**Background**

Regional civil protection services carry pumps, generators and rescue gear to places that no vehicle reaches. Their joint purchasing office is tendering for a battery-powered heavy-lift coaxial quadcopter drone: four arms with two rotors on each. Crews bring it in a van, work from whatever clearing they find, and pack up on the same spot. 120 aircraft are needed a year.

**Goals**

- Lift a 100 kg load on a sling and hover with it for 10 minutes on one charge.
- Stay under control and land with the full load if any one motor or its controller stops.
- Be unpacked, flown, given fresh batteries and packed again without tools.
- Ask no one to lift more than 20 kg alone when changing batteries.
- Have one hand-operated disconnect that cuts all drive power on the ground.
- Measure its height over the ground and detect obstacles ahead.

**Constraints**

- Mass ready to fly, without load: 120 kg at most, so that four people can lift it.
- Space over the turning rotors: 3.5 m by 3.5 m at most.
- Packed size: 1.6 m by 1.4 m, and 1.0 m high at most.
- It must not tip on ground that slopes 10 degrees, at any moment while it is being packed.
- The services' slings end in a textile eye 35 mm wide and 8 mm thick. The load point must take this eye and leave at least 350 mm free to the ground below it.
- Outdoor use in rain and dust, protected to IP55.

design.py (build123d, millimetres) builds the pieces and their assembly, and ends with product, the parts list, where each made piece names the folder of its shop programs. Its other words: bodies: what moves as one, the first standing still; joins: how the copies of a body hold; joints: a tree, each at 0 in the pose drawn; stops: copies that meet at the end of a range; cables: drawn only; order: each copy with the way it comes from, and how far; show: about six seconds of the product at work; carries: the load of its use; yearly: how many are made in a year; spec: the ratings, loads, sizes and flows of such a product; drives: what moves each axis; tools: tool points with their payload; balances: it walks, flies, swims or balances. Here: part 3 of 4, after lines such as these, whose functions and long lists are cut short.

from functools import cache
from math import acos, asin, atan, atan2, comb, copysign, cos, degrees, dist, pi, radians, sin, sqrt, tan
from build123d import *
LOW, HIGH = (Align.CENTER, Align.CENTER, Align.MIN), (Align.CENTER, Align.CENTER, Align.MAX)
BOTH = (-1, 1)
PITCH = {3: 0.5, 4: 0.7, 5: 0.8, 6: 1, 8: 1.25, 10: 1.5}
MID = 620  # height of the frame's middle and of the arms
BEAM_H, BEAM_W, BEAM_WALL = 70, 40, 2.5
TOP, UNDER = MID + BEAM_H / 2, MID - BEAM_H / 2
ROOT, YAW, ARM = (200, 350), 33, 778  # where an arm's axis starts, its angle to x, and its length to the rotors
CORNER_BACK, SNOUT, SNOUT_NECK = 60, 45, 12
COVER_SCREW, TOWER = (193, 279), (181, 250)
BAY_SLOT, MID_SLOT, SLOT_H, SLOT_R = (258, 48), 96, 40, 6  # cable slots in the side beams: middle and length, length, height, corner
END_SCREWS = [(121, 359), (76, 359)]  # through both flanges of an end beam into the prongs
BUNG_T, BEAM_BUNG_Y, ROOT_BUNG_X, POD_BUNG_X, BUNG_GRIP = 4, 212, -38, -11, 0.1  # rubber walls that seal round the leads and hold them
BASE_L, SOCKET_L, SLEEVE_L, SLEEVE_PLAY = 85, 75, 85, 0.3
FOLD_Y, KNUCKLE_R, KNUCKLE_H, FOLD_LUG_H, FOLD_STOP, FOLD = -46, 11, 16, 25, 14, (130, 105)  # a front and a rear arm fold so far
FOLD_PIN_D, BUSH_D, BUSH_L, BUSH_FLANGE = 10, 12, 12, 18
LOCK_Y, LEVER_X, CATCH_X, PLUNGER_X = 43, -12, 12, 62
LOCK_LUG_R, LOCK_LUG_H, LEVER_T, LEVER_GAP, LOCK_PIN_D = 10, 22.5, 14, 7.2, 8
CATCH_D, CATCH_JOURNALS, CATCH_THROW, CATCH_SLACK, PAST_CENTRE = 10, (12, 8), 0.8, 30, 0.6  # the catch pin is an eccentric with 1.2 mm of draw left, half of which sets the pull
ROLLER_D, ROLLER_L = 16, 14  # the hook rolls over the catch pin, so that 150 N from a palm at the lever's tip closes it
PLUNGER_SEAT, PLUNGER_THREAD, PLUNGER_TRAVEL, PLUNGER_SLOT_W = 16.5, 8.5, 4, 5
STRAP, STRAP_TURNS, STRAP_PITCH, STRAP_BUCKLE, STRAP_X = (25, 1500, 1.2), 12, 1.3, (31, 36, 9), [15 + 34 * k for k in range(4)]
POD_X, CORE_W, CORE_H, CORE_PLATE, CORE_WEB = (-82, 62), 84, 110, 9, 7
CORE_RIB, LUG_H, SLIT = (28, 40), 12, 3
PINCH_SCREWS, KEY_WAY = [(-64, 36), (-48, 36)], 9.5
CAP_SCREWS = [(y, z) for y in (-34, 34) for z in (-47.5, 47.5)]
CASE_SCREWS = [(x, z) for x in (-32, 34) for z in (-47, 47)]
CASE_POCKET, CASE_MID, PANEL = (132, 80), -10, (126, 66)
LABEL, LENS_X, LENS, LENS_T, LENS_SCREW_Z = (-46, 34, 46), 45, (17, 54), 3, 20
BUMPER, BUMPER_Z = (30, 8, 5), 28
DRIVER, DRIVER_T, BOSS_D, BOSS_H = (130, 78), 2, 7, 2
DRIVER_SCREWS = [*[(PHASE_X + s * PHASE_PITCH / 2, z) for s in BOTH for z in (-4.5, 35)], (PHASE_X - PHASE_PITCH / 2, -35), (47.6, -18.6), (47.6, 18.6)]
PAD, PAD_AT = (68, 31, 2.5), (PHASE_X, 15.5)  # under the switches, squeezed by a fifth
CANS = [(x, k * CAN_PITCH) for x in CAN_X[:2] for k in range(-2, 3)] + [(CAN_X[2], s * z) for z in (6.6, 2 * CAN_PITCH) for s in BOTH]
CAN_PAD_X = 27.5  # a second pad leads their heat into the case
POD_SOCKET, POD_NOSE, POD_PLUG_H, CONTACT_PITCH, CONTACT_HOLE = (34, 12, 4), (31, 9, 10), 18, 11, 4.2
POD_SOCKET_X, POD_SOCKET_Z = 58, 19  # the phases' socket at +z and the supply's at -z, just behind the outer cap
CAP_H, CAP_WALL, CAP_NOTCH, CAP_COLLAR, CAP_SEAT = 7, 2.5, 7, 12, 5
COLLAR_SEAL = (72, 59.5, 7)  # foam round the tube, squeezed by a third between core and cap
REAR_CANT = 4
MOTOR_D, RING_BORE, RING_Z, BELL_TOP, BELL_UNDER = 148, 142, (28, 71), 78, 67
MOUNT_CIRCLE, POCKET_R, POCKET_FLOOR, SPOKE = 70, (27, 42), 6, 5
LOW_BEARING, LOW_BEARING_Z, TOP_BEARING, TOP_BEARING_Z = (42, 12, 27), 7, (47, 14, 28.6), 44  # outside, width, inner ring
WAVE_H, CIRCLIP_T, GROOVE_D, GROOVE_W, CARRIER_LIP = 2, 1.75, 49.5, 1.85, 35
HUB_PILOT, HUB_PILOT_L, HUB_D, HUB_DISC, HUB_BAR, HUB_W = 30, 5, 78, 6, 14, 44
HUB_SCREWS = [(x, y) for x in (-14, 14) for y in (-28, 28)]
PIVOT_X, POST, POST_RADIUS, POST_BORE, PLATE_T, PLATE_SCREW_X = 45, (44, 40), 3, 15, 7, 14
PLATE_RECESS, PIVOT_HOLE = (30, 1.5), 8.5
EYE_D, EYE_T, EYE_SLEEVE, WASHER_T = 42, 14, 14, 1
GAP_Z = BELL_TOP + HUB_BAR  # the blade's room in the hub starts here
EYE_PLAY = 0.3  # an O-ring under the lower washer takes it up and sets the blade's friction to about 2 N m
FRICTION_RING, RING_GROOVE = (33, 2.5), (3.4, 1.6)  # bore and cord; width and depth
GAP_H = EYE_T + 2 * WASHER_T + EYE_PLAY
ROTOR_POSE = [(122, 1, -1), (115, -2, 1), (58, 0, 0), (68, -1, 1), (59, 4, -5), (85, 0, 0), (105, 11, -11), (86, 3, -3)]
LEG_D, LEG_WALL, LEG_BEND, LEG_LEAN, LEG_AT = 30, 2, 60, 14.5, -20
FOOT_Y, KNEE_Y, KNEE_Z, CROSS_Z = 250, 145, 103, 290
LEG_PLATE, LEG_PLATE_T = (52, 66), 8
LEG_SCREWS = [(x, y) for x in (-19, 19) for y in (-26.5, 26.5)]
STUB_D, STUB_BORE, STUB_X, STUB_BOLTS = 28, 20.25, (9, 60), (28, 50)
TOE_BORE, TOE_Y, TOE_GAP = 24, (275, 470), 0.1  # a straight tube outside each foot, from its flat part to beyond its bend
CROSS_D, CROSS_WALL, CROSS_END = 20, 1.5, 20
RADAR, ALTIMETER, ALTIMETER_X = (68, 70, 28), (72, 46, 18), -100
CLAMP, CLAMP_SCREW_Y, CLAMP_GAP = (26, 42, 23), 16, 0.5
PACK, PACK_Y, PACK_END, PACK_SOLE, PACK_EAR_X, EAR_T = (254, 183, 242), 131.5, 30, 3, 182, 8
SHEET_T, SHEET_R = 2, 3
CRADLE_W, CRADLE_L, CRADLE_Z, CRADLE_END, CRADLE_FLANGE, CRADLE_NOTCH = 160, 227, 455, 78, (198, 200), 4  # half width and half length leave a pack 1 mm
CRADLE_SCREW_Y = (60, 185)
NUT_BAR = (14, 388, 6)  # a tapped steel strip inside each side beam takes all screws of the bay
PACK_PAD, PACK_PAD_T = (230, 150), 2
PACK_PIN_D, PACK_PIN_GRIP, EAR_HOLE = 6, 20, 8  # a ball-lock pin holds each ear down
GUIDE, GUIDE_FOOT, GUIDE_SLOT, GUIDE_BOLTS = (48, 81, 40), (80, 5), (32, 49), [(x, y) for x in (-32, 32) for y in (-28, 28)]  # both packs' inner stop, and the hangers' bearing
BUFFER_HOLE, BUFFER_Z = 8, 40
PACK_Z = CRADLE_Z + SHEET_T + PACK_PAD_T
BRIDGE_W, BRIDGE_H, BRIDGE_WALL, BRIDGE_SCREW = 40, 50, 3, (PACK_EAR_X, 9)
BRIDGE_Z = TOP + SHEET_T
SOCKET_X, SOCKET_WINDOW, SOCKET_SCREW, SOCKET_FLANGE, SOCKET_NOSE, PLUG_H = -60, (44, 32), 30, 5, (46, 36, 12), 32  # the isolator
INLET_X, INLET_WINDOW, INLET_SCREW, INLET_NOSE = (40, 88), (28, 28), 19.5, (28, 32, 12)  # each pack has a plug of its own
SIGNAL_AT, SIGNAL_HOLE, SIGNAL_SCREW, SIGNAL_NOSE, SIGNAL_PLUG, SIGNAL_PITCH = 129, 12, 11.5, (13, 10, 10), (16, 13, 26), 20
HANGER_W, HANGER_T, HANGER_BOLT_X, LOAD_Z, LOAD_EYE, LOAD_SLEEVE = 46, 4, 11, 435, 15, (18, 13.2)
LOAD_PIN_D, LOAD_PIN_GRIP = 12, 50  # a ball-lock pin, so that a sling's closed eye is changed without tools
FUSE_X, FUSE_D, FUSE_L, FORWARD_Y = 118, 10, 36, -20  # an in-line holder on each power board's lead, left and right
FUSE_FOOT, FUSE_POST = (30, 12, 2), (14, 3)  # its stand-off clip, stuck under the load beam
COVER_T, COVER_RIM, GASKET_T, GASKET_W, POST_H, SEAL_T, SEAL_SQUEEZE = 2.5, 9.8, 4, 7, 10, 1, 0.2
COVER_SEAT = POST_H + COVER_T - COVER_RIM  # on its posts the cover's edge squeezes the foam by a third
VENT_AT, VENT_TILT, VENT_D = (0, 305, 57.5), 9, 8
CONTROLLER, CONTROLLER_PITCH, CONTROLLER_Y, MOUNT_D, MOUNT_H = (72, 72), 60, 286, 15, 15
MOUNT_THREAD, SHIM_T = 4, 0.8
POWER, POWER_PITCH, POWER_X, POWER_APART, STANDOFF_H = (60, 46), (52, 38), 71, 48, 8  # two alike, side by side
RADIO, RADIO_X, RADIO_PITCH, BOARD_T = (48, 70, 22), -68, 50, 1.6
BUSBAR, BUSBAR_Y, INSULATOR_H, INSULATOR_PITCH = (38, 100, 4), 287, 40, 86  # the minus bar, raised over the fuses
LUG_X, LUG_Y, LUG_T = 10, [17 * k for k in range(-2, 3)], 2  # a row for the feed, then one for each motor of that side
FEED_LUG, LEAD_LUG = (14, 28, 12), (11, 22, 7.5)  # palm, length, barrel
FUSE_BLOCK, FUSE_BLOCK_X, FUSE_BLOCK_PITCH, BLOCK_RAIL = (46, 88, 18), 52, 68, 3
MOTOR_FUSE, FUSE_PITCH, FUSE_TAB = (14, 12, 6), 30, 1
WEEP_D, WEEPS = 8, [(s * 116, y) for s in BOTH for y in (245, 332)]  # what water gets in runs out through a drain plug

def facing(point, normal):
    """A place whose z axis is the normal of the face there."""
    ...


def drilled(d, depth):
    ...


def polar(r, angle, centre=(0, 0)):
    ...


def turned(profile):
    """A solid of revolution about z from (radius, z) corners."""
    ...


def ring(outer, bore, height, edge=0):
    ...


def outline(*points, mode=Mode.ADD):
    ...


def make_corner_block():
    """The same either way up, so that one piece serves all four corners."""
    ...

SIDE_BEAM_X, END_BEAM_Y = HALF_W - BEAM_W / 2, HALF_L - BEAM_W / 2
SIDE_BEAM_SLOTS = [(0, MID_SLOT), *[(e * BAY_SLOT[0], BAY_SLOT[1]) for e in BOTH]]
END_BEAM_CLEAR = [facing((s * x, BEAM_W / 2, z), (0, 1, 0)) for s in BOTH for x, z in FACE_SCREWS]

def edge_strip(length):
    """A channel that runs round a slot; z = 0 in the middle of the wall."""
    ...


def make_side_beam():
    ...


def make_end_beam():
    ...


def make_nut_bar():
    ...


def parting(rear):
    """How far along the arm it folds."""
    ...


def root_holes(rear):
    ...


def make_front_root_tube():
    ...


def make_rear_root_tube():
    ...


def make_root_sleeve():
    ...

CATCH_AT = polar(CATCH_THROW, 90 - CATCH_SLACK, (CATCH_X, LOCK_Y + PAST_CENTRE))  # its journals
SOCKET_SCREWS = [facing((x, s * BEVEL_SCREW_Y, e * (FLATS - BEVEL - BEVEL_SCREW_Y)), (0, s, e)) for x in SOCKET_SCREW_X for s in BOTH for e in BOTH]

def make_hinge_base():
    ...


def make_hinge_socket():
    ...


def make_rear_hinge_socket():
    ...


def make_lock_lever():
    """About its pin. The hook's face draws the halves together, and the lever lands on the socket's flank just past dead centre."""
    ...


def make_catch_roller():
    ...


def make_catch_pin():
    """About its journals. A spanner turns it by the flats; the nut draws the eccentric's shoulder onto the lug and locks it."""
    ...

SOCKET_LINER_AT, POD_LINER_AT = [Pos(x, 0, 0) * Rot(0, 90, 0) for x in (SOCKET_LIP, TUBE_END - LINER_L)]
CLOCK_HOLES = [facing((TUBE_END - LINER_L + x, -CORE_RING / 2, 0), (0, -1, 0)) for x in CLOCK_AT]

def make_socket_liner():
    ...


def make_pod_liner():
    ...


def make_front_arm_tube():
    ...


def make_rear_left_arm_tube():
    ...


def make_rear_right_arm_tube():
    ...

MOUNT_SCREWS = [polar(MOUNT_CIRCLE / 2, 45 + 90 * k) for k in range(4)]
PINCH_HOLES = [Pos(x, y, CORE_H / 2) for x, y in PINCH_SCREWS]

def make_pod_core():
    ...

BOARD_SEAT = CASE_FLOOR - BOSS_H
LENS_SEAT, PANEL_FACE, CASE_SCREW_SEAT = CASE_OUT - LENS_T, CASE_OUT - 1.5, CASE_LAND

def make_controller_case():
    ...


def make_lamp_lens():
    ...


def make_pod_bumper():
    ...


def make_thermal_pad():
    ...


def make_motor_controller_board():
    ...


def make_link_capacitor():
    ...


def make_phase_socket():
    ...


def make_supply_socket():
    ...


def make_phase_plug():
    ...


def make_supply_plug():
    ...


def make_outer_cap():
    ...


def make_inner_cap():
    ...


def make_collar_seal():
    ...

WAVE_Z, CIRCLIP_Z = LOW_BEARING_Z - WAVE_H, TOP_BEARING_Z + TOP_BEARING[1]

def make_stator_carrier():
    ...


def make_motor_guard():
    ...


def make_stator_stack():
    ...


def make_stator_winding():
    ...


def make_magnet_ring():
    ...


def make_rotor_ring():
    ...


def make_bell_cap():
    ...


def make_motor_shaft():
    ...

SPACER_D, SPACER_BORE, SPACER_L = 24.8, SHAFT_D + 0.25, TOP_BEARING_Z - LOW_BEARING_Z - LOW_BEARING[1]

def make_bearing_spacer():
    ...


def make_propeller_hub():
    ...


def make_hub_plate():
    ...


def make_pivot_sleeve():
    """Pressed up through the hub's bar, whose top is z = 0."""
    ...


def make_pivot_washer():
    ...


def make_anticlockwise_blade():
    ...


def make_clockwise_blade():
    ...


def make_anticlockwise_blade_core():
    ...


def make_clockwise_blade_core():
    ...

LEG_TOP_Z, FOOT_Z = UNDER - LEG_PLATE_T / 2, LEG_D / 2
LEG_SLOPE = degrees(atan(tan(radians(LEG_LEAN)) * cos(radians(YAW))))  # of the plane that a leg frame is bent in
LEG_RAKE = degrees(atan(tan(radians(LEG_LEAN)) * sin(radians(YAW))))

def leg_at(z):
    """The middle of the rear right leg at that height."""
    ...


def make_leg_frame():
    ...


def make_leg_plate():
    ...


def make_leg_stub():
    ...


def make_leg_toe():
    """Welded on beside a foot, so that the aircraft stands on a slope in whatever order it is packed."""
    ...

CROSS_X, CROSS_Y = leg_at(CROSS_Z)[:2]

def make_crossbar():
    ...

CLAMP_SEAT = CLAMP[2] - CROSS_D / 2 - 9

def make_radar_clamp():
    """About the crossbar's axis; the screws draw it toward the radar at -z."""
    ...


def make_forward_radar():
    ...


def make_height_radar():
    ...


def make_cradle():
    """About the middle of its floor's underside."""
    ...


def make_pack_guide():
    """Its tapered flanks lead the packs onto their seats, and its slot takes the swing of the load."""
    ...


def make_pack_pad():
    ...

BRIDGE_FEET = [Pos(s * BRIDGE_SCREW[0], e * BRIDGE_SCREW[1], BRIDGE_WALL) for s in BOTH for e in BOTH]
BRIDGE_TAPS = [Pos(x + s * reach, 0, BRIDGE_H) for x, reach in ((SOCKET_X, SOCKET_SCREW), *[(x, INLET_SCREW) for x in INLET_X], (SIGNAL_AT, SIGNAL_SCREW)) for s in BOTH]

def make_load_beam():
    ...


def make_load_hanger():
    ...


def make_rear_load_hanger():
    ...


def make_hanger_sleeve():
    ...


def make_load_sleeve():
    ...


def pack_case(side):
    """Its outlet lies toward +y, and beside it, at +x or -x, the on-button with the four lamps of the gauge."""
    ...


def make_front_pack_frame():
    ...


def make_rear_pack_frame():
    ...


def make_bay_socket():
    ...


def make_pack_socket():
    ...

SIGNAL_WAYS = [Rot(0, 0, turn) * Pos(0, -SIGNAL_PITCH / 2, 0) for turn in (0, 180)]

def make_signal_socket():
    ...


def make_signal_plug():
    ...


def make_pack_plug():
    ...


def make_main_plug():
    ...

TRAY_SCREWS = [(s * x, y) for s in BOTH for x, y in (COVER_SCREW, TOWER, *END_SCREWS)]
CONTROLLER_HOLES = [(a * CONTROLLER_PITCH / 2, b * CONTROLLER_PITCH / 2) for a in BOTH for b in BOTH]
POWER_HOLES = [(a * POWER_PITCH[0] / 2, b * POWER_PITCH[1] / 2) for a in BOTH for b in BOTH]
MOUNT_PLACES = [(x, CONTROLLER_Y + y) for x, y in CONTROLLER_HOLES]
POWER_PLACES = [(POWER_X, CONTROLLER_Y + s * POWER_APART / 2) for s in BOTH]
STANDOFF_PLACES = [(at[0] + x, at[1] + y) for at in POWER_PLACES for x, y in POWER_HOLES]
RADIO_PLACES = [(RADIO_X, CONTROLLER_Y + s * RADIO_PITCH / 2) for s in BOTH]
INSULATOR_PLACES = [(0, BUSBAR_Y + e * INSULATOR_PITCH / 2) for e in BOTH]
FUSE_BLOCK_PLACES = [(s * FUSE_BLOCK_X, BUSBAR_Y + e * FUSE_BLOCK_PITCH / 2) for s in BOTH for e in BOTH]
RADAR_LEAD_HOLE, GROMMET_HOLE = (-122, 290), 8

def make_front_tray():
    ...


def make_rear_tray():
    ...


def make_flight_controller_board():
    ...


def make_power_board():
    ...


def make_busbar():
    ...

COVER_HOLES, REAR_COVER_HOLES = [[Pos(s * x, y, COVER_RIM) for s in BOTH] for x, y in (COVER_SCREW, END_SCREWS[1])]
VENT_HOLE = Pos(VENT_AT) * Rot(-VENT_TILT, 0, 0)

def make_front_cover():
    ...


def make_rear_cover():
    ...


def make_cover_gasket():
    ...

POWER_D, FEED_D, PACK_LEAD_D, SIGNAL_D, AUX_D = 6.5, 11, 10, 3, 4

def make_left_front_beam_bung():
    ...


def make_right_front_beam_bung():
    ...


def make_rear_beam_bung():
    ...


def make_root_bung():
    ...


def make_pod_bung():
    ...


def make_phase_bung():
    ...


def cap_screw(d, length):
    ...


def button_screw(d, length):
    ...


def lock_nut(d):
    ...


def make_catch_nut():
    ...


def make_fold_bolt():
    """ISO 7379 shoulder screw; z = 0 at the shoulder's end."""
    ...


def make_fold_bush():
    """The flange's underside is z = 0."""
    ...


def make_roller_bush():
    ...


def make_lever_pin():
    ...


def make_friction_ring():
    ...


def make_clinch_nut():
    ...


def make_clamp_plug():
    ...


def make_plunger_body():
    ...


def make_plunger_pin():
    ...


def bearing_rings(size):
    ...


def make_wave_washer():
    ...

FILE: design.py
def make_circlip():
    with BuildPart() as clip:  # DIN 472, 47 x 1.75
        with BuildSketch():
            Circle(GROOVE_D / 2)
            with Locations((0, -0.9)):
                Circle(GROOVE_D / 2 - 3.5, mode=Mode.SUBTRACT)
            with Locations(*[(s * 6.2, -20.2) for s in BOTH]):
                Circle(2.8)
                Circle(1.25, mode=Mode.SUBTRACT)
            Rectangle(7.3, GROOVE_D, align=(Align.CENTER, Align.MAX), mode=Mode.SUBTRACT)
        extrude(amount=CIRCLIP_T)
    return clip.part


def spacer_post(d, height, thread, depth):
    """A round post with a tapped hole in each end."""
    with BuildPart() as post:
        Cylinder(d / 2, height, align=LOW)
        with Locations(Pos(0, 0, height), Rot(180, 0, 0)):
            drilled(thread, depth)
    return post.part


def make_rubber_mount():
    return spacer_post(MOUNT_D, MOUNT_H, 4, MOUNT_THREAD)


def make_high_insulator():
    return spacer_post(14, INSULATOR_H, 5, 9)


BLOCK_TAPS = [(-FUSE_PITCH / 2, y) for y in LUG_Y] + [(FUSE_PITCH / 2, y) for y in LUG_Y[1:]]


def fuse_block(side):
    """A common rail on the side of the middle, and a terminal for each fuse on the other."""
    top = FUSE_BLOCK[2] + BLOCK_RAIL
    with BuildPart() as block:
        with BuildSketch():
            RectangleRounded(*FUSE_BLOCK[:2], 4)
        extrude(amount=FUSE_BLOCK[2])
        with BuildSketch(Plane.XY.offset(FUSE_BLOCK[2])):
            with Locations((-side * FUSE_PITCH / 2, 0)):
                Rectangle(13, FUSE_BLOCK[1] - 6)
            with Locations(*[(side * FUSE_PITCH / 2, y) for y in LUG_Y[1:]]):
                Rectangle(13, 13)
        extrude(amount=BLOCK_RAIL)
        with Locations(*[(side * x, y, top) for x, y in BLOCK_TAPS]):
            drilled(6, 10)
        with Locations(*[facing((0, s * FUSE_BLOCK_PITCH / 2, 0), (0, 0, -1)) for s in BOTH]):
            drilled(5, 9)
    return block.part


def make_motor_fuse():
    with BuildPart() as fuse:
        with BuildSketch():
            SlotCenterToCenter(FUSE_PITCH, MOTOR_FUSE[1])
            with GridLocations(FUSE_PITCH, 0, 2, 1):
                Circle(3.2, mode=Mode.SUBTRACT)
        extrude(amount=FUSE_TAB)
        with Locations((0, 0, FUSE_TAB / 2 + 0.5)):
            Box(*MOTOR_FUSE)
    return fuse.part


def make_pack_pin():
    """z = 0 under its shoulder; two balls stand out beyond the grip until the button is pressed."""
    r, tip = PACK_PIN_D / 2, -PACK_PIN_GRIP - 7
    with BuildPart() as pin:
        add(turned([(0, tip), (r - 1, tip), (r, tip + 1), (r, 0), (5.5, 0), (5.5, 2), (4.5, 2), (4.5, 8), (9, 11), (9, 15), (3, 15), (3, 18), (0, 18)]))
        with Locations(*[(0, s * (r - 0.6), -PACK_PIN_GRIP) for s in BOTH]):
            Sphere(1.1)
    return pin.part


def make_load_pin():
    """z = 0 under its shoulder; two balls stand out beyond the far hanger until the button is pressed."""
    r, tip = LOAD_PIN_D / 2, -LOAD_PIN_GRIP - 11
    with BuildPart() as pin:
        add(turned([(0, tip), (r - 1.5, tip), (r, tip + 1.5), (r, 0), (9, 0), (9, 4), (7, 4), (7, 16), (13, 19), (13, 24), (4, 24), (4, 28), (0, 28)]))
        with Locations(*[(0, s * (r - 2), 0.3 - LOAD_PIN_GRIP) for s in BOTH]):
            Sphere(2.5)
    return pin.part


def make_pack_buffer():
    """z = 0 on the wall's outer face; its barbed inner head presses the pack against the guide."""
    r, tip = BUFFER_HOLE / 2, -SHEET_T - 3
    return turned([(0, tip), (r - 1, tip), (r + 1.5, -SHEET_T), (r, -SHEET_T), (r, 0), (9, 0), (9, 3), (6, 6), (0, 6)])


def cable_tie(d):
    """Round a tube about z and a lead that lies along it at +x."""
    with BuildPart() as tie:
        for grow, mode in ((1.2, Mode.ADD), (0, Mode.SUBTRACT)):
            r, small, reach = d / 2 + grow, AUX_D / 2 + grow, (d + AUX_D) / 2 + 1
            angle = degrees(acos((r - small) / reach))
            with BuildSketch():
                Circle(r)
                outline(*[polar(r, s * angle) for s in BOTH], *[polar(small, -s * angle, (reach, 0)) for s in BOTH])
                with Locations((reach, 0)):
                    Circle(small)
            extrude(amount=1.8, both=True, mode=mode)
        with Locations((0, d / 2 + 2.6, 0)):
            Box(6, 4, 6)
    return tie.part


STRAP_TOP = CROSS_D / 2 + STRAP_TURNS * STRAP_PITCH + STRAP[2]


def make_arm_strap():
    """Rolled round the crossbar, which lies along x, in half turns; its end lies flat on top, under the buckle."""
    width, _, thick = STRAP
    with BuildPart() as strap:
        with BuildSketch(Plane.YZ):
            for k in range(2 * STRAP_TURNS + 1):
                with BuildLine():
                    turn = CenterArc((0, -(k % 2) * STRAP_PITCH / 2), (CROSS_D + k * STRAP_PITCH + thick) / 2, 180 * k - 90, 180)
                trace(turn, thick)
            with Locations((0, STRAP_TOP)):
                Rectangle(STRAP_BUCKLE[1] / 2, thick, align=(Align.MAX, Align.MAX))
        extrude(amount=width / 2, both=True)
    return strap.part


def make_strap_buckle():
    with BuildPart() as buckle:
        with BuildSketch():
            RectangleRounded(*STRAP_BUCKLE[:2], 4)
            with Locations((0, STRAP_BUCKLE[1] / 2 - 5)):
                Rectangle(STRAP[0] + 1, 3, mode=Mode.SUBTRACT)
        extrude(amount=STRAP_BUCKLE[2])
    return buckle.part


def make_board_standoff():
    return ring(4.2, 3, STANDOFF_H)


def make_cover_post():
    with BuildPart() as post:
        Cylinder(4.72, POST_H, align=LOW)
        chamfer(post.edges().filter_by(GeomType.CIRCLE), 0.64)
        with BuildSketch():
            RegularPolygon(4, 6, major_radius=False, rotation=30)
        extrude(amount=POST_H, mode=Mode.INTERSECT)
        with Locations((0, 0, POST_H)):
            drilled(5, 8.5)
        Cylinder(1.98, 1.2, align=HIGH)
        with Locations((0, 0, -1.2)):
            Cylinder(2.5, 6.8, align=HIGH)
        chamfer(post.edges().group_by(Axis.Z)[0], 0.48)
    return post.part


def make_breather():
    """Its barb springs out behind the cover's wall."""
    r, grip = VENT_D / 2 - 0.1, -COVER_T - 0.3
    return turned([(0, grip - 3), (r - 0.5, grip - 3), (r + 0.6, grip), (r, grip), (r, 0.2), (7, 0.2), (7, 1.5), (5.5, 2.5), (0, 2.5)])


def make_grommet():
    """z = 0 on the sheet's upper face."""
    r = GROMMET_HOLE / 2
    return turned([(2, -SHEET_T - 1.5), (r + 1.5, -SHEET_T - 1.5), (r + 1.5, -SHEET_T), (r, -SHEET_T), (r, 0), (r + 1.5, 0), (r + 1.5, 1.5), (2, 1.5)])


def make_drain_plug():
    """z = 0 on the tray's lower face; its barb is low, so that hardly any water stands round it."""
    r = WEEP_D / 2 - 0.1
    return turned([(0, -SHEET_T - 1), (r - 0.3, -SHEET_T - 1), (r + 0.6, -SHEET_T), (r, -SHEET_T), (r, 0), (6, 0), (6, 2), (5, 3), (0, 3)])


def make_fuse_holder():
    """The barrel lies along x about the origin; its clip reaches up to the load beam."""
    height = BRIDGE_Z - MID
    with BuildPart() as holder:
        Cylinder(FUSE_D / 2, FUSE_L, rotation=(0, 90, 0))
        chamfer(holder.edges().filter_by(GeomType.CIRCLE), 2)
        Box(*FUSE_POST, height, align=(Align.CENTER, Align.MIN, Align.MIN))
        with Locations((0, 0, height)):
            Box(*FUSE_FOOT, align=(Align.CENTER, Align.MIN, Align.MAX))
    return holder.part


def make_sealing_washer():
    return ring(10, 5, SEAL_T)


def make_antenna():
    with BuildPart() as antenna:
        Cylinder(13, 52, align=LOW)
        fillet(antenna.edges().group_by(Axis.Z)[-1], 5)
        Cylinder(2.5, 10, align=HIGH)
    return antenna.part


def make_radio():
    with BuildPart() as radio:
        Box(*RADIO, align=LOW)
        fillet(radio.edges().filter_by(Axis.Z), 4)
        with Locations(*[facing((0, s * RADIO_PITCH / 2, 0), (0, 0, -1)) for s in BOTH]):
            drilled(4, 7)
    return radio.part


def lug(palm, length, barrel):
    with BuildPart() as terminal:
        with BuildSketch():
            with Locations((5, 0)):
                SlotCenterToCenter(10, palm)
            Circle(3.2, mode=Mode.SUBTRACT)
        extrude(amount=LUG_T)
        with BuildSketch(Plane.YZ.offset(length)):
            with Locations((0, barrel / 2)):
                Circle(barrel / 2)
        extrude(amount=11 - length)
    return terminal.part


# ---------------------------------------------------------------- places

def on(frames, places):
    return [frame * place for frame in frames for place in places]


def lift(frames, z):
    return on(frames, [Pos(0, 0, z)])


def at_height(points, z):
    return [Pos(x, y, z) for x, y in points]


def spot(frame, x=0, y=0, z=0):
    return [round(v, 3) for v in (frame * Pos(x, y, z)).position]


def way(frame, x, y, z):
    return [round(v, 6) for v in (frame * Pos(x, y, z)).position - frame.position]


FLIP, HALF_TURN = Rot(180, 0, 0), Rot(0, 0, 180)
QUARTERS = [(-1, -1), (1, -1), (-1, 1), (1, 1)]
ARM_NAMES = ["front left", "front right", "rear left", "rear right"]
HANDS = [sx * sy for sx, sy in QUARTERS]  # -1 where the fittings lie upside down
REAR = [sy > 0 for _, sy in QUARTERS]
ARMS = [Pos(sx * ROOT[0], sy * ROOT[1], MID) * Rot(0, 0, degrees(atan2(sy * sin(radians(YAW)), sx * cos(radians(YAW))))) for sx, sy in QUARTERS]
CORNERS = [arm * Rot(90 - 90 * hand, 0, 0) for arm, hand in zip(ARMS, HANDS)]
HINGES = [corner * Pos(parting(rear), 0, 0) for corner, rear in zip(CORNERS, REAR)]
SLEEVES = on(CORNERS[2:], [Pos(SNOUT + SLEEVE_L / 2, 0, 0)])
ENDS = [HALF_TURN, Pos()]  # the front, then the rear
SIDE_BEAMS = on(ENDS, [Pos(SIDE_BEAM_X, 0, MID)])

END_BEAMS = on(ENDS, [Pos(0, END_BEAM_Y, MID)])


def upright(x, y):
    """A point of each hinge, with z up whichever way its halves lie."""
    return [arm * Pos(parting(rear) + x, hand * y, 0) for arm, rear, hand in zip(ARMS, REAR, HANDS)]


FOLDS = upright(0, FOLD_Y)
LEVERS = on(HINGES, [Pos(LEVER_X, LOCK_Y, 0)])
CATCHES = on(HINGES, [Pos(*CATCH_AT, 0) * Rot(0, 0, -CATCH_SLACK)])
PLUNGERS = on(upright(PLUNGER_X, LOCK_Y), [Pos(0, 0, -PLUNGER_SEAT) * FLIP])
ROLLERS = on(CATCHES, [Pos(0, -CATCH_THROW, 0)])
TUBES = upright(0, 0)
PODS = [arm * Pos(ARM, 0, 0) * Rot(-sx * REAR_CANT * rear, 0, 0) for arm, rear, (sx, _) in zip(ARMS, REAR, QUARTERS)]
INNER_CAPS, OUTER_CAPS = [on(PODS, [Plane((x, 0, 0), (0, s, 0), (s, 0, 0)).location]) for x, s in zip(POD_X, BOTH)]
CASES = on(PODS, [Pos(), FLIP])  # the first serves the upper motor
DRIVERS = on(CASES, [Plane((CASE_MID, BOARD_SEAT, 0), (1, 0, 0), (0, -1, 0)).location])
PHASE_SOCKETS, SUPPLY_SOCKETS = [on(DRIVERS, [Pos(POD_SOCKET_X, s * POD_SOCKET_Z, DRIVER_T) * Rot(0, 0, 90)]) for s in (1, -1)]
LENSES = on(PODS, [Plane((LENS_X, s * LENS_SEAT, 0), (-s, 0, 0), (0, s, 0)).location for s in (1, -1)])
BUMPERS = on(PODS, [Plane((LABEL[0], s * PANEL_FACE, BUMPER_Z), (1, 0, 0), (0, s, 0)).location for s in (1, -1)])

MOTORS = lift(CASES, CORE_H / 2)
ROTOR_NAMES = [f"{arm} {level}" for arm in ARM_NAMES for level in ("upper", "lower")]
UPWARD = [1, -1] * 4
SPINS = [hand * up for hand in HANDS for up in (1, -1)]  # 1: anticlockwise from above
ROTORS = [motor * Rot(0, 0, up * pose[0]) for motor, up, pose in zip(MOTORS, UPWARD, ROTOR_POSE)]
PIVOTS = on(ROTORS, [turn * Pos(PIVOT_X, 0, GAP_Z) for turn in (Pos(), HALF_TURN)])
BLADE_POSE = [fold for pose in ROTOR_POSE for fold in pose[1:]]
BLADES = [pivot * Pos(0, 0, (GAP_H + EYE_PLAY) / 2) * Rot(90 - 90 * UPWARD[k // 2], 0, 0) * Rot(0, 0, BLADE_POSE[k]) for k, pivot in enumerate(PIVOTS)]
BLADES_OF = {hand: [k for k in range(16) if SPINS[k // 2] == hand] for hand in BOTH}

LEGS = on(ENDS, [Plane((leg_at(FOOT_Z)[0], 0, FOOT_Z), (0, 1, 0), (cos(radians(LEG_SLOPE)), 0, sin(radians(LEG_SLOPE)))).location])
LEG_PLATES = on(ARMS, [Pos(LEG_AT, 0, -BEAM_H / 2 - LEG_PLATE_T)])
CROSSBARS = [Pos(0, s * CROSS_Y, CROSS_Z) * Rot(s * LEG_RAKE, 0, 0) for s in BOTH]
STUBS = [CROSSBARS[sy > 0] * Pos(sx * CROSS_X, 0, 0) * Rot(0, 0, 90 + 90 * sx) for sx, sy in QUARTERS]
LEG_TOES = [facing((sx * (leg_at(FOOT_Z)[0] + LEG_D + TOE_GAP), sy * TOE_Y[0], FOOT_Z), (0, sy, 0)) for sx, sy in QUARTERS]
CROSS_BOLTS = [bar * facing((e * (CROSS_X - x), s * STUB_D / 2, 0), (0, s, 0)) for bar, s in zip(CROSSBARS, BOTH) for e in BOTH for x in STUB_BOLTS]
CLAMPS = [Pos(0, -CROSS_Y, CROSS_Z) * Rot(-90, 0, 0), Pos(ALTIMETER_X, -CROSS_Y, CROSS_Z)]
RADARS = lift(CLAMPS, -CROSS_D / 2)

BRIDGE = Pos(0, 0, BRIDGE_Z)
HANGERS = on(ENDS, [Plane((0, BRIDGE_W / 2, LOAD_Z), (-1, 0, 0), (0, 1, 0)).location])
HANGER_SPAN = BRIDGE_W + 2 * HANGER_T
HANGER_BOLTS = [facing((s * HANGER_BOLT_X, -HANGER_SPAN / 2, BRIDGE_Z + BRIDGE_H / 2), (0, -1, 0)) for s in BOTH]
LOAD_PIN_AT = facing((0, -HANGER_SPAN / 2, LOAD_Z), (0, -1, 0))
ISOLATOR, *INLETS, SIGNAL_INLET = [Pos(x, 0, BRIDGE_Z + BRIDGE_H) for x in (SOCKET_X, *INLET_X, SIGNAL_AT)]
GUIDE_AT = Pos(0, 0, CRADLE_Z + SHEET_T)
GUIDE_BOLT_PLACES = on([GUIDE_AT], [Pos(x, y, -SHEET_T) * FLIP for x, y in GUIDE_BOLTS])
PACKS = on(ENDS[::-1], [Pos(0, -PACK_Y, PACK_Z)])
TRAYS = lift(ENDS, UNDER)
FRONT_TRAY, REAR_TRAY = TRAYS
COVERS = lift(ENDS, TOP + COVER_SEAT)
BUSBAR_AT = REAR_TRAY * Pos(0, BUSBAR_Y, INSULATOR_H)
BLOCKS = [REAR_TRAY * Pos(s * FUSE_BLOCK_X, BUSBAR_Y, 0) for s in BOTH]
RAIL_TOP = FUSE_BLOCK[2] + BLOCK_RAIL
FUSES = on(BLOCKS, [Pos(0, y, RAIL_TOP) for y in LUG_Y[1:]])
PLUS_LUGS = [(-FUSE_PITCH / 2, LUG_Y[0], RAIL_TOP), *[(FUSE_PITCH / 2, y, RAIL_TOP + FUSE_TAB) for y in LUG_Y[1:]]]
LUGS = [[[BUSBAR_AT * Pos(s * LUG_X, y, BUSBAR[2]) * Rot(0, 0, 90 - 90 * s) for y in LUG_Y] for s in BOTH],  # minus or plus, left or right, row
        [[block * Pos(s * x, y, z) * Rot(0, 0, 90 - 90 * s) for x, y, z in PLUS_LUGS] for block, s in zip(BLOCKS, BOTH)]]
FEED_LUGS, LEAD_LUGS = [[place for pole in LUGS for side in pole for place in side[rows]] for rows in (slice(1), slice(1, None))]
CONTROLLER_AT = FRONT_TRAY * Pos(0, CONTROLLER_Y, MOUNT_H + SHIM_T)
POWERS = on([FRONT_TRAY], at_height(POWER_PLACES, STANDOFF_H - SHEET_T))
RADIO_AT = FRONT_TRAY * Pos(RADIO_X, CONTROLLER_Y, 0)
BEAM_BUNGS = [Plane((sx * SIDE_BEAM_X, sy * BEAM_BUNG_Y + sx * BUNG_T / 2, MID), (sx, 0, 0), (0, -sx, 0)).location for sx, sy in QUARTERS]
ACROSS_ARM = Plane.YZ.location
MID_STRIPS, BAY_STRIPS = [on(SIDE_BEAMS, [Pos((BEAM_WALL - BEAM_W) / 2, y, 0) * ACROSS_ARM for y, _ in slots]) for slots in (SIDE_BEAM_SLOTS[:1], SIDE_BEAM_SLOTS[1:])]
ROOT_BUNGS = [arm * Pos(parting(rear) + ROOT_BUNG_X, 0, 0) * ACROSS_ARM for arm, rear in zip(ARMS, REAR)]
TOWERS = on(ENDS, [Pos(s * TOWER[0], TOWER[1], TOP) for s in BOTH])
FLANGE_SCREWS = [place for end, points in zip(ENDS, (END_SCREWS, END_SCREWS[:1])) for place in on([end], [Pos(s * x, y, TOP) for x, y in points for s in BOTH])]
COVER_SCREW_PLACES = on(COVERS, COVER_HOLES) + on(COVERS[1:], REAR_COVER_HOLES)
TIE_X, TIE_Z = (115, 160), 405
BAR_TIES = [Pos(x, -CROSS_Y, CROSS_Z) * Rot(0, -90, 0) for x in TIE_X]
TIE_FOOT, TIE_HEAD = [Vector(x, -y, z) for x, y, z in map(leg_at, (TIE_Z, UNDER))]
LEG_TIE = Plane(TIE_FOOT, Vector(0, -1, 0).cross(TIE_HEAD - TIE_FOOT), TIE_HEAD - TIE_FOOT).location


def from_below(tray, points):
    return on([tray], [Pos(x, y, -SHEET_T) * FLIP for x, y in points])


def far_side(bolts, grip):
    return on(bolts, [Pos(0, 0, -grip) * FLIP])


FACE_SCREW_PLACES = on(END_BEAMS, END_BEAM_CLEAR)
ROOT_SCREW_PLACES = [corner * hole for corner, rear in zip(CORNERS, REAR) for hole in root_holes(rear)]
BLANK_SCREW_PLACES = on(ARMS, [Pos(LEG_AT + x, y, BEAM_H / 2) for x, y in LEG_SCREWS if x > 0])  # they close the threads that the covers leave open
MOUNT_SCREW_PLACES = from_below(FRONT_TRAY, MOUNT_PLACES) + on([CONTROLLER_AT], at_height(CONTROLLER_HOLES, BOARD_T))
BAY_SCREW_PLACES = [Pos(s * PACK_EAR_X, e * y, BRIDGE_Z) for s in BOTH for e in BOTH for y in CRADLE_SCREW_Y]
LEG_SCREW_PLACES = on(LEG_PLATES, [Pos(x, y, 0) * FLIP for x, y in LEG_SCREWS])
CAP_SCREW_PLACES = on([cap for pair in zip(INNER_CAPS, OUTER_CAPS) for cap in pair], at_height(CAP_SCREWS, CAP_SEAT))
CASE_SCREW_PLACES = on(CASES, [facing((x, CASE_SCREW_SEAT, z), (0, 1, 0)) for x, z in CASE_SCREWS])

if __name__ == "__main__":
    corner_block, side_beam, end_beam = make_corner_block(), make_side_beam(), make_end_beam()
    front_root_tube, rear_root_tube, root_sleeve = make_front_root_tube(), make_rear_root_tube(), make_root_sleeve()
    hinge_base, hinge_socket, lock_lever, socket_liner, pod_liner = make_hinge_base(), make_hinge_socket(), make_lock_lever(), make_socket_liner(), make_pod_liner()
    fold_bolt, fold_bush, lever_pin, plunger_body, plunger_pin = make_fold_bolt(), make_fold_bush(), make_lever_pin(), make_plunger_body(), make_plunger_pin()
    catch_pin, catch_nut, friction_ring, clinch_nut, clamp_plug, hanger_sleeve = make_catch_pin(), make_catch_nut(), make_friction_ring(), make_clinch_nut(), make_clamp_plug(), make_hanger_sleeve()
    collar_seal, fuse_holder, rear_hinge_socket, catch_roller, roller_bush = make_collar_seal(), make_fuse_holder(), make_rear_hinge_socket(), make_catch_roller(), make_roller_bush()
    link_capacitor, phase_socket, supply_socket, phase_plug, supply_plug = make_link_capacitor(), make_phase_socket(), make_supply_socket(), make_phase_plug(), make_supply_plug()
    pack_guide, pack_pin, pack_buffer, pack_socket, signal_socket, signal_plug = make_pack_guide(), make_pack_pin(), make_pack_buffer(), make_pack_socket(), make_signal_socket(), make_signal_plug()
    left_front_bung, right_front_bung, mid_strip, bay_strip = make_left_front_beam_bung(), make_right_front_beam_bung(), edge_strip(MID_SLOT), edge_strip(BAY_SLOT[1])
    rear_beam_bung, root_bung, pod_bung, phase_bung = make_rear_beam_bung(), make_root_bung(), make_pod_bung(), make_phase_bung()
    front_arm_tube, rear_left_arm_tube, rear_right_arm_tube, pod_core = make_front_arm_tube(), make_rear_left_arm_tube(), make_rear_right_arm_tube(), make_pod_core()
    controller_case, controller_board, thermal_pad, lamp_lens = make_controller_case(), make_motor_controller_board(), make_thermal_pad(), make_lamp_lens()
    inner_cap, outer_cap, motor_guard, stator_carrier = make_inner_cap(), make_outer_cap(), make_motor_guard(), make_stator_carrier()
    stator_stack, stator_winding, magnet_ring = make_stator_stack(), make_stator_winding(), make_magnet_ring()
    rotor_ring, bell_cap, motor_shaft, bearing_spacer = make_rotor_ring(), make_bell_cap(), make_motor_shaft(), make_bearing_spacer()
    (base_inner, base_outer), (top_inner, top_outer) = bearing_rings(LOW_BEARING), bearing_rings(TOP_BEARING)
    wave_washer, circlip = make_wave_washer(), make_circlip()
    hub, hub_plate, blade_sleeve, blade_washer = make_propeller_hub(), make_hub_plate(), make_pivot_sleeve(), make_pivot_washer()
    anticlockwise_blade, clockwise_blade = make_anticlockwise_blade(), make_clockwise_blade()
    anticlockwise_core, clockwise_core = make_anticlockwise_blade_core(), make_clockwise_blade_core()
    leg_frame, leg_plate, leg_stub, leg_toe, crossbar = make_leg_frame(), make_leg_plate(), make_leg_stub(), make_leg_toe(), make_crossbar()
    radar_clamp, forward_radar, height_radar = make_radar_clamp(), make_forward_radar(), make_height_radar()
    cradle, pack_pad, load_beam, load_sleeve, load_pin = make_cradle(), make_pack_pad(), make_load_beam(), make_load_sleeve(), make_load_pin()
    load_hanger, rear_load_hanger = make_load_hanger(), make_rear_load_hanger()
    front_pack, rear_pack, front_pack_frame, rear_pack_frame = pack_case(-1), pack_case(1), make_front_pack_frame(), make_rear_pack_frame()
    bay_socket, pack_plug, main_plug, nut_bar = make_bay_socket(), make_pack_plug(), make_main_plug(), make_nut_bar()
    front_tray, rear_tray, flight_controller, power_board, radio = make_front_tray(), make_rear_tray(), make_flight_controller_board(), make_power_board(), make_radio()
    rubber_mount, board_standoff, antenna, breather, grommet, drain_plug = make_rubber_mount(), make_board_standoff(), make_antenna(), make_breather(), make_grommet(), make_drain_plug()
    busbar, high_insulator, cable_lug, lead_lug, motor_fuse = make_busbar(), make_high_insulator(), lug(*FEED_LUG), lug(*LEAD_LUG), make_motor_fuse()
    arm_strap, strap_buckle = make_arm_strap(), make_strap_buckle()
    pod_bumper, board_shim, bar_tie, leg_tie = make_pod_bumper(), ring(9, 4.3, SHIM_T), cable_tie(CROSS_D), cable_tie(LEG_D)
    front_cover, rear_cover, cover_gasket, cover_post, sealing_washer = make_front_cover(), make_rear_cover(), make_cover_gasket(), make_cover_post(), make_sealing_washer()
    assembly = Compound(children=[
        *[at * corner_block for at in CORNERS],  # Corner block
        *[at * side_beam for at in SIDE_BEAMS],  # Side beam
        *[at * nut_bar for at in on(ENDS, [Pos(PACK_EAR_X, 0, TOP - BEAM_WALL - NUT_BAR[2])])],  # Nut bar
        *[at * mid_strip for at in MID_STRIPS],  # Mid edge strip
        *[at * bay_strip for at in BAY_STRIPS],  # Bay edge strip
        BEAM_BUNGS[0] * left_front_bung,  # Left front beam bung-1
        BEAM_BUNGS[1] * right_front_bung,  # Right front beam bung-1
        *[at * rear_beam_bung for at in BEAM_BUNGS[2:]],  # Rear beam bung
        *[at * end_beam for at in END_BEAMS],  # End beam
        *[at * button_screw(5, 12) for at in FACE_SCREW_PLACES],  # Frame screw, thread lock
        *[at * button_screw(5, 8) for at in BLANK_SCREW_PLACES],  # Blanking screw, thread lock
        *[at * front_root_tube for at in CORNERS[:2]],  # Front root tube
        *[at * rear_root_tube for at in CORNERS[2:]],  # Rear root tube
        *[at * root_bung for at in ROOT_BUNGS],  # Root bung
        *[at * root_sleeve for at in SLEEVES],  # Root sleeve
        *[at * button_screw(5, 10) for at in ROOT_SCREW_PLACES],  # Root screw, thread lock
        *[at * hinge_base for at in HINGES],  # Hinge base
        *[at * hinge_socket for at in HINGES[:2]],  # Hinge socket
        *[at * rear_hinge_socket for at in HINGES[2:]],  # Rear hinge socket
        *[at * fold_bush for at in on(FOLDS, [Pos(0, 0, KNUCKLE_H), FLIP * Pos(0, 0, KNUCKLE_H)])],  # Fold bush
        *[at * fold_bolt for at in lift(FOLDS, -FOLD_LUG_H)],  # Fold bolt
        *[at * lock_nut(8) for at in far_side(FOLDS, FOLD_LUG_H)],  # Fold nut
        *[at * lock_lever for at in LEVERS],  # Lock lever
        *[at * lever_pin for at in lift(upright(LEVER_X, LOCK_Y), -LOCK_LUG_H)],  # Lever pin
        *[at * catch_pin for at in CATCHES],  # Catch pin
        *[at * catch_roller for at in lift(ROLLERS, -ROLLER_L / 2)],  # Catch roller
        *[at * roller_bush for at in lift(ROLLERS, -BUSH_L / 2)],  # Roller bush
        *[at * catch_nut for at in far_side(CATCHES, LOCK_LUG_H)],  # Catch nut
        *[at * plunger_body for at in PLUNGERS],  # Plunger body
        *[at * plunger_pin for at in PLUNGERS],  # Plunger pin
        *[at * front_arm_tube for at in TUBES[:2]],  # Front arm tube
        TUBES[2] * rear_left_arm_tube,  # Rear left arm tube-1
        TUBES[3] * rear_right_arm_tube,  # Rear right arm tube-1
        *[at * socket_liner for at in on(HINGES, [SOCKET_LINER_AT])],  # Socket liner
        *[at * pod_liner for at in on(PODS, [POD_LINER_AT])],  # Pod liner
        *[at * button_screw(5, 14) for at in on(HINGES, SOCKET_SCREWS)],  # Socket screw, thread lock
        *[at * pod_core for at in PODS],  # Pod core
        *[at * button_screw(5, 12) for at in on(PODS, CLOCK_HOLES)],  # Pod screw, thread lock
        *[at * cap_screw(5, 25) for at in on(PODS, at_height(PINCH_SCREWS, LUG_H))],  # Pinch screw, thread lock
        *[at * clamp_plug for at in on(PODS, PINCH_HOLES)],  # Clamp plug
        *[at * pod_bung for at in on(PODS, [Pos(POD_BUNG_X, 0, 0) * ACROSS_ARM])],  # Pod bung
        *[at * phase_bung for at in lift(MOTORS, -BUNG_T)],  # Phase bung
        *[at * collar_seal for at in lift(INNER_CAPS, (CAP_H - CAP_WALL - COLLAR_SEAL[2]) / 2)],  # Collar seal
        *[at * inner_cap for at in INNER_CAPS],  # Inner cap
        *[at * outer_cap for at in OUTER_CAPS],  # Outer cap
        *[at * button_screw(4, 12) for at in CAP_SCREW_PLACES],  # Cap screw, thread lock
        *[at * controller_case for at in CASES],  # Controller case
        *[at * button_screw(4, 12) for at in CASE_SCREW_PLACES],  # Case screw, thread lock
        *[at * thermal_pad for at in on(DRIVERS, [Pos(*PAD_AT, -(BOSS_H + PAD[2]) / 2)])],  # Thermal pad
        *[at * thermal_pad for at in on(DRIVERS, [Pos(CAN_PAD_X, 0, -(BOSS_H + PAD[2]) / 2) * Rot(0, 0, 90)])],  # Capacitor pad
        *[at * controller_board for at in DRIVERS],  # Motor controller board
        *[at * link_capacitor for at in on(DRIVERS, at_height(CANS, DRIVER_T))],  # Link capacitor
        *[at * phase_socket for at in PHASE_SOCKETS],  # Phase socket
        *[at * supply_socket for at in SUPPLY_SOCKETS],  # Supply socket
        *[at * phase_plug for at in lift(PHASE_SOCKETS, POD_SOCKET[2])],  # Phase plug
        *[at * supply_plug for at in lift(SUPPLY_SOCKETS, POD_SOCKET[2])],  # Supply plug
        *[at * button_screw(3, 8) for at in on(DRIVERS, at_height(DRIVER_SCREWS, DRIVER_T))],  # Controller screw, thread lock
        *[at * lamp_lens for at in LENSES],  # Lamp lens
        *[at * button_screw(3, 6) for at in on(LENSES, [Pos(0, LENS_SCREW_Z, LENS_T)])],  # Lens screw
        *[at * pod_bumper for at in BUMPERS],  # Pod bumper
        *[at * motor_guard for at in MOTORS],  # Motor guard
        *[at * stator_carrier for at in MOTORS],  # Stator carrier
        *[at * cap_screw(6, 16) for at in on(MOTORS, at_height(MOUNT_SCREWS, POCKET_FLOOR))],  # Motor screw, thread lock
        *[at * stator_stack for at in MOTORS],  # Motor stator
        *[at * stator_winding for at in MOTORS],  # Motor winding
        *[at * wave_washer for at in lift(MOTORS, WAVE_Z)],  # Wave washer
        *[at * base_inner for at in lift(MOTORS, LOW_BEARING_Z)],  # Base bearing inner ring
        *[at * base_outer for at in lift(MOTORS, LOW_BEARING_Z)],  # Base bearing outer ring
        *[at * bearing_spacer for at in lift(MOTORS, TOP_BEARING_Z - SPACER_L)],  # Bearing spacer
        *[at * top_inner for at in lift(MOTORS, TOP_BEARING_Z)],  # Top bearing inner ring
        *[at * top_outer for at in lift(MOTORS, TOP_BEARING_Z)],  # Top bearing outer ring
        *[at * circlip for at in lift(MOTORS, CIRCLIP_Z)],  # Circlip
        *[at * motor_shaft for at in ROTORS],  # Motor shaft
        *[at * rotor_ring for at in ROTORS],  # Rotor ring
        *[at * magnet_ring for at in ROTORS],  # Rotor magnets
        *[at * bell_cap for at in ROTORS],  # Bell cap
        *[at * cap_screw(8, 20) for at in lift(ROTORS, BELL_TOP + HUB_PILOT_L)],  # Shaft screw, thread lock
        *[at * hub for at in lift(ROTORS, BELL_TOP)],  # Propeller hub
        *[at * cap_screw(5, 16) for at in on(ROTORS, at_height(HUB_SCREWS, BELL_TOP + HUB_DISC))],  # Hub screw, thread lock
        *[at * blade_sleeve for at in PIVOTS],  # Pivot sleeve
        *[at * friction_ring for at in lift(PIVOTS, FRICTION_RING[1] / 2 - RING_GROOVE[1])],  # Friction ring
        *[at * blade_washer for at in on(PIVOTS, [Pos(0, 0, EYE_PLAY), Pos(0, 0, GAP_H - WASHER_T)])],  # Pivot washer
        *[BLADES[k] * anticlockwise_blade for k in BLADES_OF[1]],  # Anticlockwise blade
        *[BLADES[k] * clockwise_blade for k in BLADES_OF[-1]],  # Clockwise blade
        *[BLADES[k] * anticlockwise_core for k in BLADES_OF[1]],  # Anticlockwise blade core
        *[BLADES[k] * clockwise_core for k in BLADES_OF[-1]],  # Clockwise blade core
        *[at * hub_plate for at in lift(ROTORS, GAP_Z + GAP_H)],  # Hub plate
        *[at * button_screw(5, 16) for at in on(ROTORS, [Pos(s * PLATE_SCREW_X, 0, GAP_Z + GAP_H + PLATE_T) for s in BOTH])],  # Plate screw, thread lock
        *[at * button_screw(8, 16) for at in lift(PIVOTS, GAP_H + PLATE_T - PLATE_RECESS[1])],  # Pivot screw, thread lock
        *[at * leg_frame for at in LEGS],  # Leg frame
        *[at * leg_plate for at in LEG_PLATES],  # Leg plate
        *[at * leg_stub for at in STUBS],  # Leg stub
        *[at * leg_toe for at in LEG_TOES],  # Leg toe
        *[at * cap_screw(5, 16) for at in LEG_SCREW_PLACES],  # Leg screw, thread lock
        *[at * crossbar for at in CROSSBARS],  # Crossbar
        *[at * button_screw(4, 35) for at in CROSS_BOLTS],  # Crossbar bolt
        *[at * lock_nut(4) for at in far_side(CROSS_BOLTS, STUB_D)],  # Crossbar nut
        *[at * radar_clamp for at in CLAMPS],  # Radar clamp
        *[at * button_screw(4, 20) for at in on(CLAMPS, [Pos(0, s * CLAMP_SCREW_Y, CLAMP_SEAT) for s in BOTH])],  # Radar screw, thread lock
        RADARS[0] * forward_radar,  # Forward radar-1
        RADARS[1] * height_radar,  # Height radar-1
        *[at * bar_tie for at in BAR_TIES],  # Crossbar tie
        LEG_TIE * leg_tie,  # Leg tie-1
        *[Pos(x, CROSS_Y, CROSS_Z) * arm_strap for x in STRAP_X],  # Arm strap
        *[Pos(x, CROSS_Y, CROSS_Z + STRAP_TOP) * strap_buckle for x in STRAP_X],  # Strap buckle
        Pos(0, 0, CRADLE_Z) * cradle,  # Cradle-1
        GUIDE_AT * pack_guide,  # Pack guide-1
        *[at * button_screw(4, 14) for at in GUIDE_BOLT_PLACES],  # Guide bolt
        *[at * lock_nut(4) for at in far_side(GUIDE_BOLT_PLACES, SHEET_T + GUIDE_FOOT[1])],  # Guide nut
        *[at * pack_buffer for at in on(ENDS, [facing((0, CRADLE_L, CRADLE_Z + BUFFER_Z), (0, 1, 0))])],  # Pack buffer
        *[at * button_screw(5, 12) for at in BAY_SCREW_PLACES],  # Cradle screw, thread lock
        BRIDGE * load_beam,  # Load beam-1
        *[at * button_screw(5, 16) for at in on([BRIDGE], BRIDGE_FEET)],  # Beam screw, thread lock
        HANGERS[0] * load_hanger,  # Load hanger-1
        HANGERS[1] * rear_load_hanger,  # Rear load hanger-1
        *[at * hanger_sleeve for at in lift(HANGER_BOLTS, -HANGER_T - BRIDGE_W)],  # Hanger sleeve
        *[at * cap_screw(8, 60) for at in HANGER_BOLTS],  # Hanger bolt
        *[at * lock_nut(8) for at in far_side(HANGER_BOLTS, HANGER_SPAN)],  # Hanger nut
        LOAD_PIN_AT * Pos(0, 0, -HANGER_T - BRIDGE_W) * load_sleeve,  # Load sleeve-1
        LOAD_PIN_AT * load_pin,  # Load pin-1
        ISOLATOR * bay_socket,  # Bay socket-1
        *[at * pack_socket for at in INLETS],  # Pack socket
        SIGNAL_INLET * signal_socket,  # Signal socket-1
        *[at * button_screw(3, 8) for at in lift(on([BRIDGE], BRIDGE_TAPS), SOCKET_FLANGE)],  # Bay socket screw, thread lock
        *[Pos(s * FUSE_X, FORWARD_Y, MID) * fuse_holder for s in BOTH],  # Fuse holder
        ISOLATOR * Pos(0, 0, SOCKET_FLANGE) * main_plug,  # Main plug-1
        *[at * pack_plug for at in lift(INLETS, SOCKET_FLANGE)],  # Pack plug
        *[at * signal_plug for at in lift(on([SIGNAL_INLET], SIGNAL_WAYS), SOCKET_FLANGE)],  # Signal plug
        *[at * pack_pad for at in lift(PACKS, -PACK_PAD_T)],  # Pack pad
        PACKS[0] * front_pack,  # Front battery pack-1
        PACKS[0] * front_pack_frame,  # Front pack frame-1
        PACKS[1] * rear_pack,  # Rear battery pack-1
        PACKS[1] * rear_pack_frame,  # Rear pack frame-1
        *[at * pack_pin for at in on(PACKS, [Pos(s * PACK_EAR_X, 0, BRIDGE_Z - PACK_Z + EAR_T) for s in BOTH])],  # Pack pin
        FRONT_TRAY * front_tray,  # Front tray-1
        REAR_TRAY * rear_tray,  # Rear tray-1
        *[at * drain_plug for tray_at in TRAYS for at in from_below(tray_at, WEEPS)],  # Drain plug

        *[at * cap_screw(5, 16) for tray_at in TRAYS for at in from_below(tray_at, TRAY_SCREWS)],  # Tray screw, thread lock
        *[at * rubber_mount for at in on([FRONT_TRAY], at_height(MOUNT_PLACES, 0))],  # Rubber mount
        *[at * button_screw(4, 6) for at in from_below(FRONT_TRAY, RADIO_PLACES)],  # Floor screw, thread lock
        *[at * board_shim for at in on([FRONT_TRAY], at_height(MOUNT_PLACES, MOUNT_H))],  # Board shim
        CONTROLLER_AT * flight_controller,  # Flight controller board-1
        *[at * button_screw(4, 5) for at in MOUNT_SCREW_PLACES],  # Mount screw, thread lock
        *[at * board_standoff for at in on([FRONT_TRAY], at_height(STANDOFF_PLACES, -SHEET_T))],  # Board standoff
        *[at * power_board for at in POWERS],  # Power board
        *[at * button_screw(3, 8) for at in on(POWERS, at_height(POWER_HOLES, BOARD_T))],  # Board screw, thread lock
        FRONT_TRAY * Pos(RADAR_LEAD_HOLE) * grommet,  # Grommet-1
        RADIO_AT * radio,  # Radio-1
        *[at * antenna for at in TOWERS[:2]],  # Antenna
        *[at * button_screw(5, 12) for at in TOWERS[2:] + FLANGE_SCREWS],  # Tenon screw, thread lock
        BLOCKS[0] * fuse_block(-1),  # Left fuse block-1
        BLOCKS[1] * fuse_block(1),  # Right fuse block-1
        *[at * motor_fuse for at in FUSES],  # Motor fuse
        *[at * button_screw(6, 10) for at in [fuse * Pos(-s * FUSE_PITCH / 2, 0, FUSE_TAB) for fuse, s in zip(FUSES, sorted(BOTH * 4))]],  # Fuse screw, thread lock
        *[at * high_insulator for at in on([REAR_TRAY], at_height(INSULATOR_PLACES, 0))],  # High insulator
        *[at * button_screw(5, 8) for at in from_below(REAR_TRAY, INSULATOR_PLACES + FUSE_BLOCK_PLACES)],  # Insulator screw, thread lock
        BUSBAR_AT * busbar,  # Busbar-1
        *[at * button_screw(5, 12) for at in on([BUSBAR_AT], [Pos(0, e * INSULATOR_PITCH / 2, BUSBAR[2]) for e in BOTH])],  # Busbar screw, thread lock
        *[at * clinch_nut for at in far_side(sum(LUGS[0], []), BUSBAR[2])],  # Lug nut
        *[at * cable_lug for at in FEED_LUGS],  # Cable lug
        *[at * lead_lug for at in LEAD_LUGS],  # Lead lug
        *[at * button_screw(6, 10) for at in lift([place for pole in LUGS for side in pole for place in side], LUG_T)],  # Lug screw, thread lock
        *[at * cover_gasket for at in lift(ENDS, TOP)],  # Cover gasket
        *[at * cover_post for at in lift(COVER_SCREW_PLACES, -COVER_T - POST_H)],  # Cover post
        COVERS[0] * front_cover,  # Front cover-1
        COVERS[0] * VENT_HOLE * breather,  # Breather vent-1
        COVERS[1] * rear_cover,  # Rear cover-1
        *[at * sealing_washer for at in COVER_SCREW_PLACES],  # Sealing washer
        *[at * button_screw(5, 10) for at in lift(COVER_SCREW_PLACES, SEAL_T - SEAL_SQUEEZE)],  # Cover screw, nylon patch
    ])


# ---------------------------------------------------------------- what the product is made of

def copy(name, k=0):
    return f"{name}-{k + 1}"


def copies(name, count, unit=0):
    """The copies of one unit, where each unit has so many."""
    return [copy(name, unit * count + k) for k in range(count)]


def locked(name):
    return f"{name}, thread lock"


def blade_copy(k, piece="blade"):
    hand = SPINS[k // 2]
    return copy(f"{'Anticlockwise' if hand > 0 else 'Clockwise'} {piece}", BLADES_OF[hand].index(k))


def by_end(name, a):
    return copy(f"{'Rear' if REAR[a] else 'Front'} {name}", a % 2)


def tube_copy(a):
    return copy(f"{ARM_NAMES[a].capitalize()} arm tube") if REAR[a] else copy("Front arm tube", a)


def beam_bung_copy(a):
    return copy("Rear beam bung", a % 2) if REAR[a] else copy(f"{('Left', 'Right')[a]} front beam bung")


def socket_copy(a):
    return copy("Rear hinge socket" if REAR[a] else "Hinge socket", a % 2)


def made(name, material, finish):
    return {name: {"folder": name.lower().replace(" ", "_"), "material": material, "finish": finish}}


def bought(name, what, finish, material, grams, *threads, **more):
    return {name: {"bought": what, "finish": finish, "material": material, "grams": grams, **({"threads": list(threads)} if threads else {}), **more}}


def standard(name, what):
    finish = {"ISO7380": "zinc steel", "ISO4762": "zinc steel", "ORING": "black rubber"}.get(what.split()[0])
    finish = {"Frame": "#24272c paint", "Socket": "stainless steel", "Pod": "stainless steel"}.get(name.split()[0], finish)  # only stainless screws touch the carbon tubes
    return {"bought": what, **({"finish": finish} if finish else {})}


def thread(d, start, end, male=False, pitch=None):
    return {"male": male, "d": d, "pitch": pitch or PITCH[d], "from": list(start), "to": list(end)}


def end_threads(d, height, depth):
    return thread(d, (0, 0, 0), (0, 0, depth)), thread(d, (0, 0, height), (0, 0, height - depth))


ALLOY, STRONG_ALLOY, SHEET_ALLOY, PROFILE_ALLOY = "aluminium 6061-T6", "aluminium 7075-T6", "aluminium 5052-H32", "aluminium 6063-T6"
LOCK_STEEL = "alloy steel 42CrMo4"
BLACK, BLACK_PLASTIC, WHITE, GREY = "#24272c anodised", "#1c1d20 plastic", "#eef1fa plastic", "#3b414b plastic"
MADE = [
    *[made(name, ALLOY, BLACK) for name in ("Corner block", "Side beam", "End beam", "Front root tube", "Rear root tube", "Root sleeve", "Socket liner", "Pod liner", "Pod core", "Stator carrier",
                                            "Bell cap", "Leg frame", "Leg plate", "Leg stub", "Leg toe", "Crossbar", "Load beam", "Load hanger", "Rear load hanger")],
    *[made(name, STRONG_ALLOY, BLACK) for name in ("Hinge base", "Hinge socket", "Rear hinge socket", "Propeller hub", "Hub plate")],
    *[made(name, SHEET_ALLOY, BLACK) for name in ("Cradle", "Front tray", "Rear tray")],
    *[made(name, "PA6-GF30", BLACK_PLASTIC) for name in ("Inner cap", "Outer cap", "Motor guard")],
    *[made(name, "PA6-GF30", GREY) for name in ("Anticlockwise blade", "Clockwise blade", "Anticlockwise blade core", "Clockwise blade core")],
    *[made(name, "ASA", WHITE) for name in ("Front cover", "Rear cover")],
    *[made(name, "FR4", "green plastic") for name in ("Motor controller board", "Flight controller board", "Power board")],
    *[made(name, "stainless steel 303", "stainless steel") for name in ("Bearing spacer", "Pivot sleeve", "Hanger sleeve", "Load sleeve")],
    *[made(f"{name} bung", "rubber", "black rubber") for name in ("Left front beam", "Right front beam", "Rear beam", "Root", "Pod", "Phase")],
    made("Lock lever", LOCK_STEEL, "#24272c zinc flake"), made("Catch pin", LOCK_STEEL, "zinc steel"), made("Catch roller", LOCK_STEEL, "zinc steel"),
    made("Nut bar", "stainless steel 304", "stainless steel"), made("Pack guide", "PA12", BLACK_PLASTIC),
    *[made(name, "foam", "black rubber") for name in ("Pack pad", "Cover gasket", "Collar seal")],
    made("Controller case", PROFILE_ALLOY, BLACK), made("Lamp lens", "acrylic", "#dfe3ea plastic"), made("Rotor ring", "mild steel S235", "#222326 paint"),
    made("Motor shaft", "stainless steel 420", "stainless steel"), made("Pivot washer", "acetal (POM)", BLACK_PLASTIC), made("Radar clamp", "PA12", BLACK_PLASTIC), made("Busbar", "copper", "tin")]
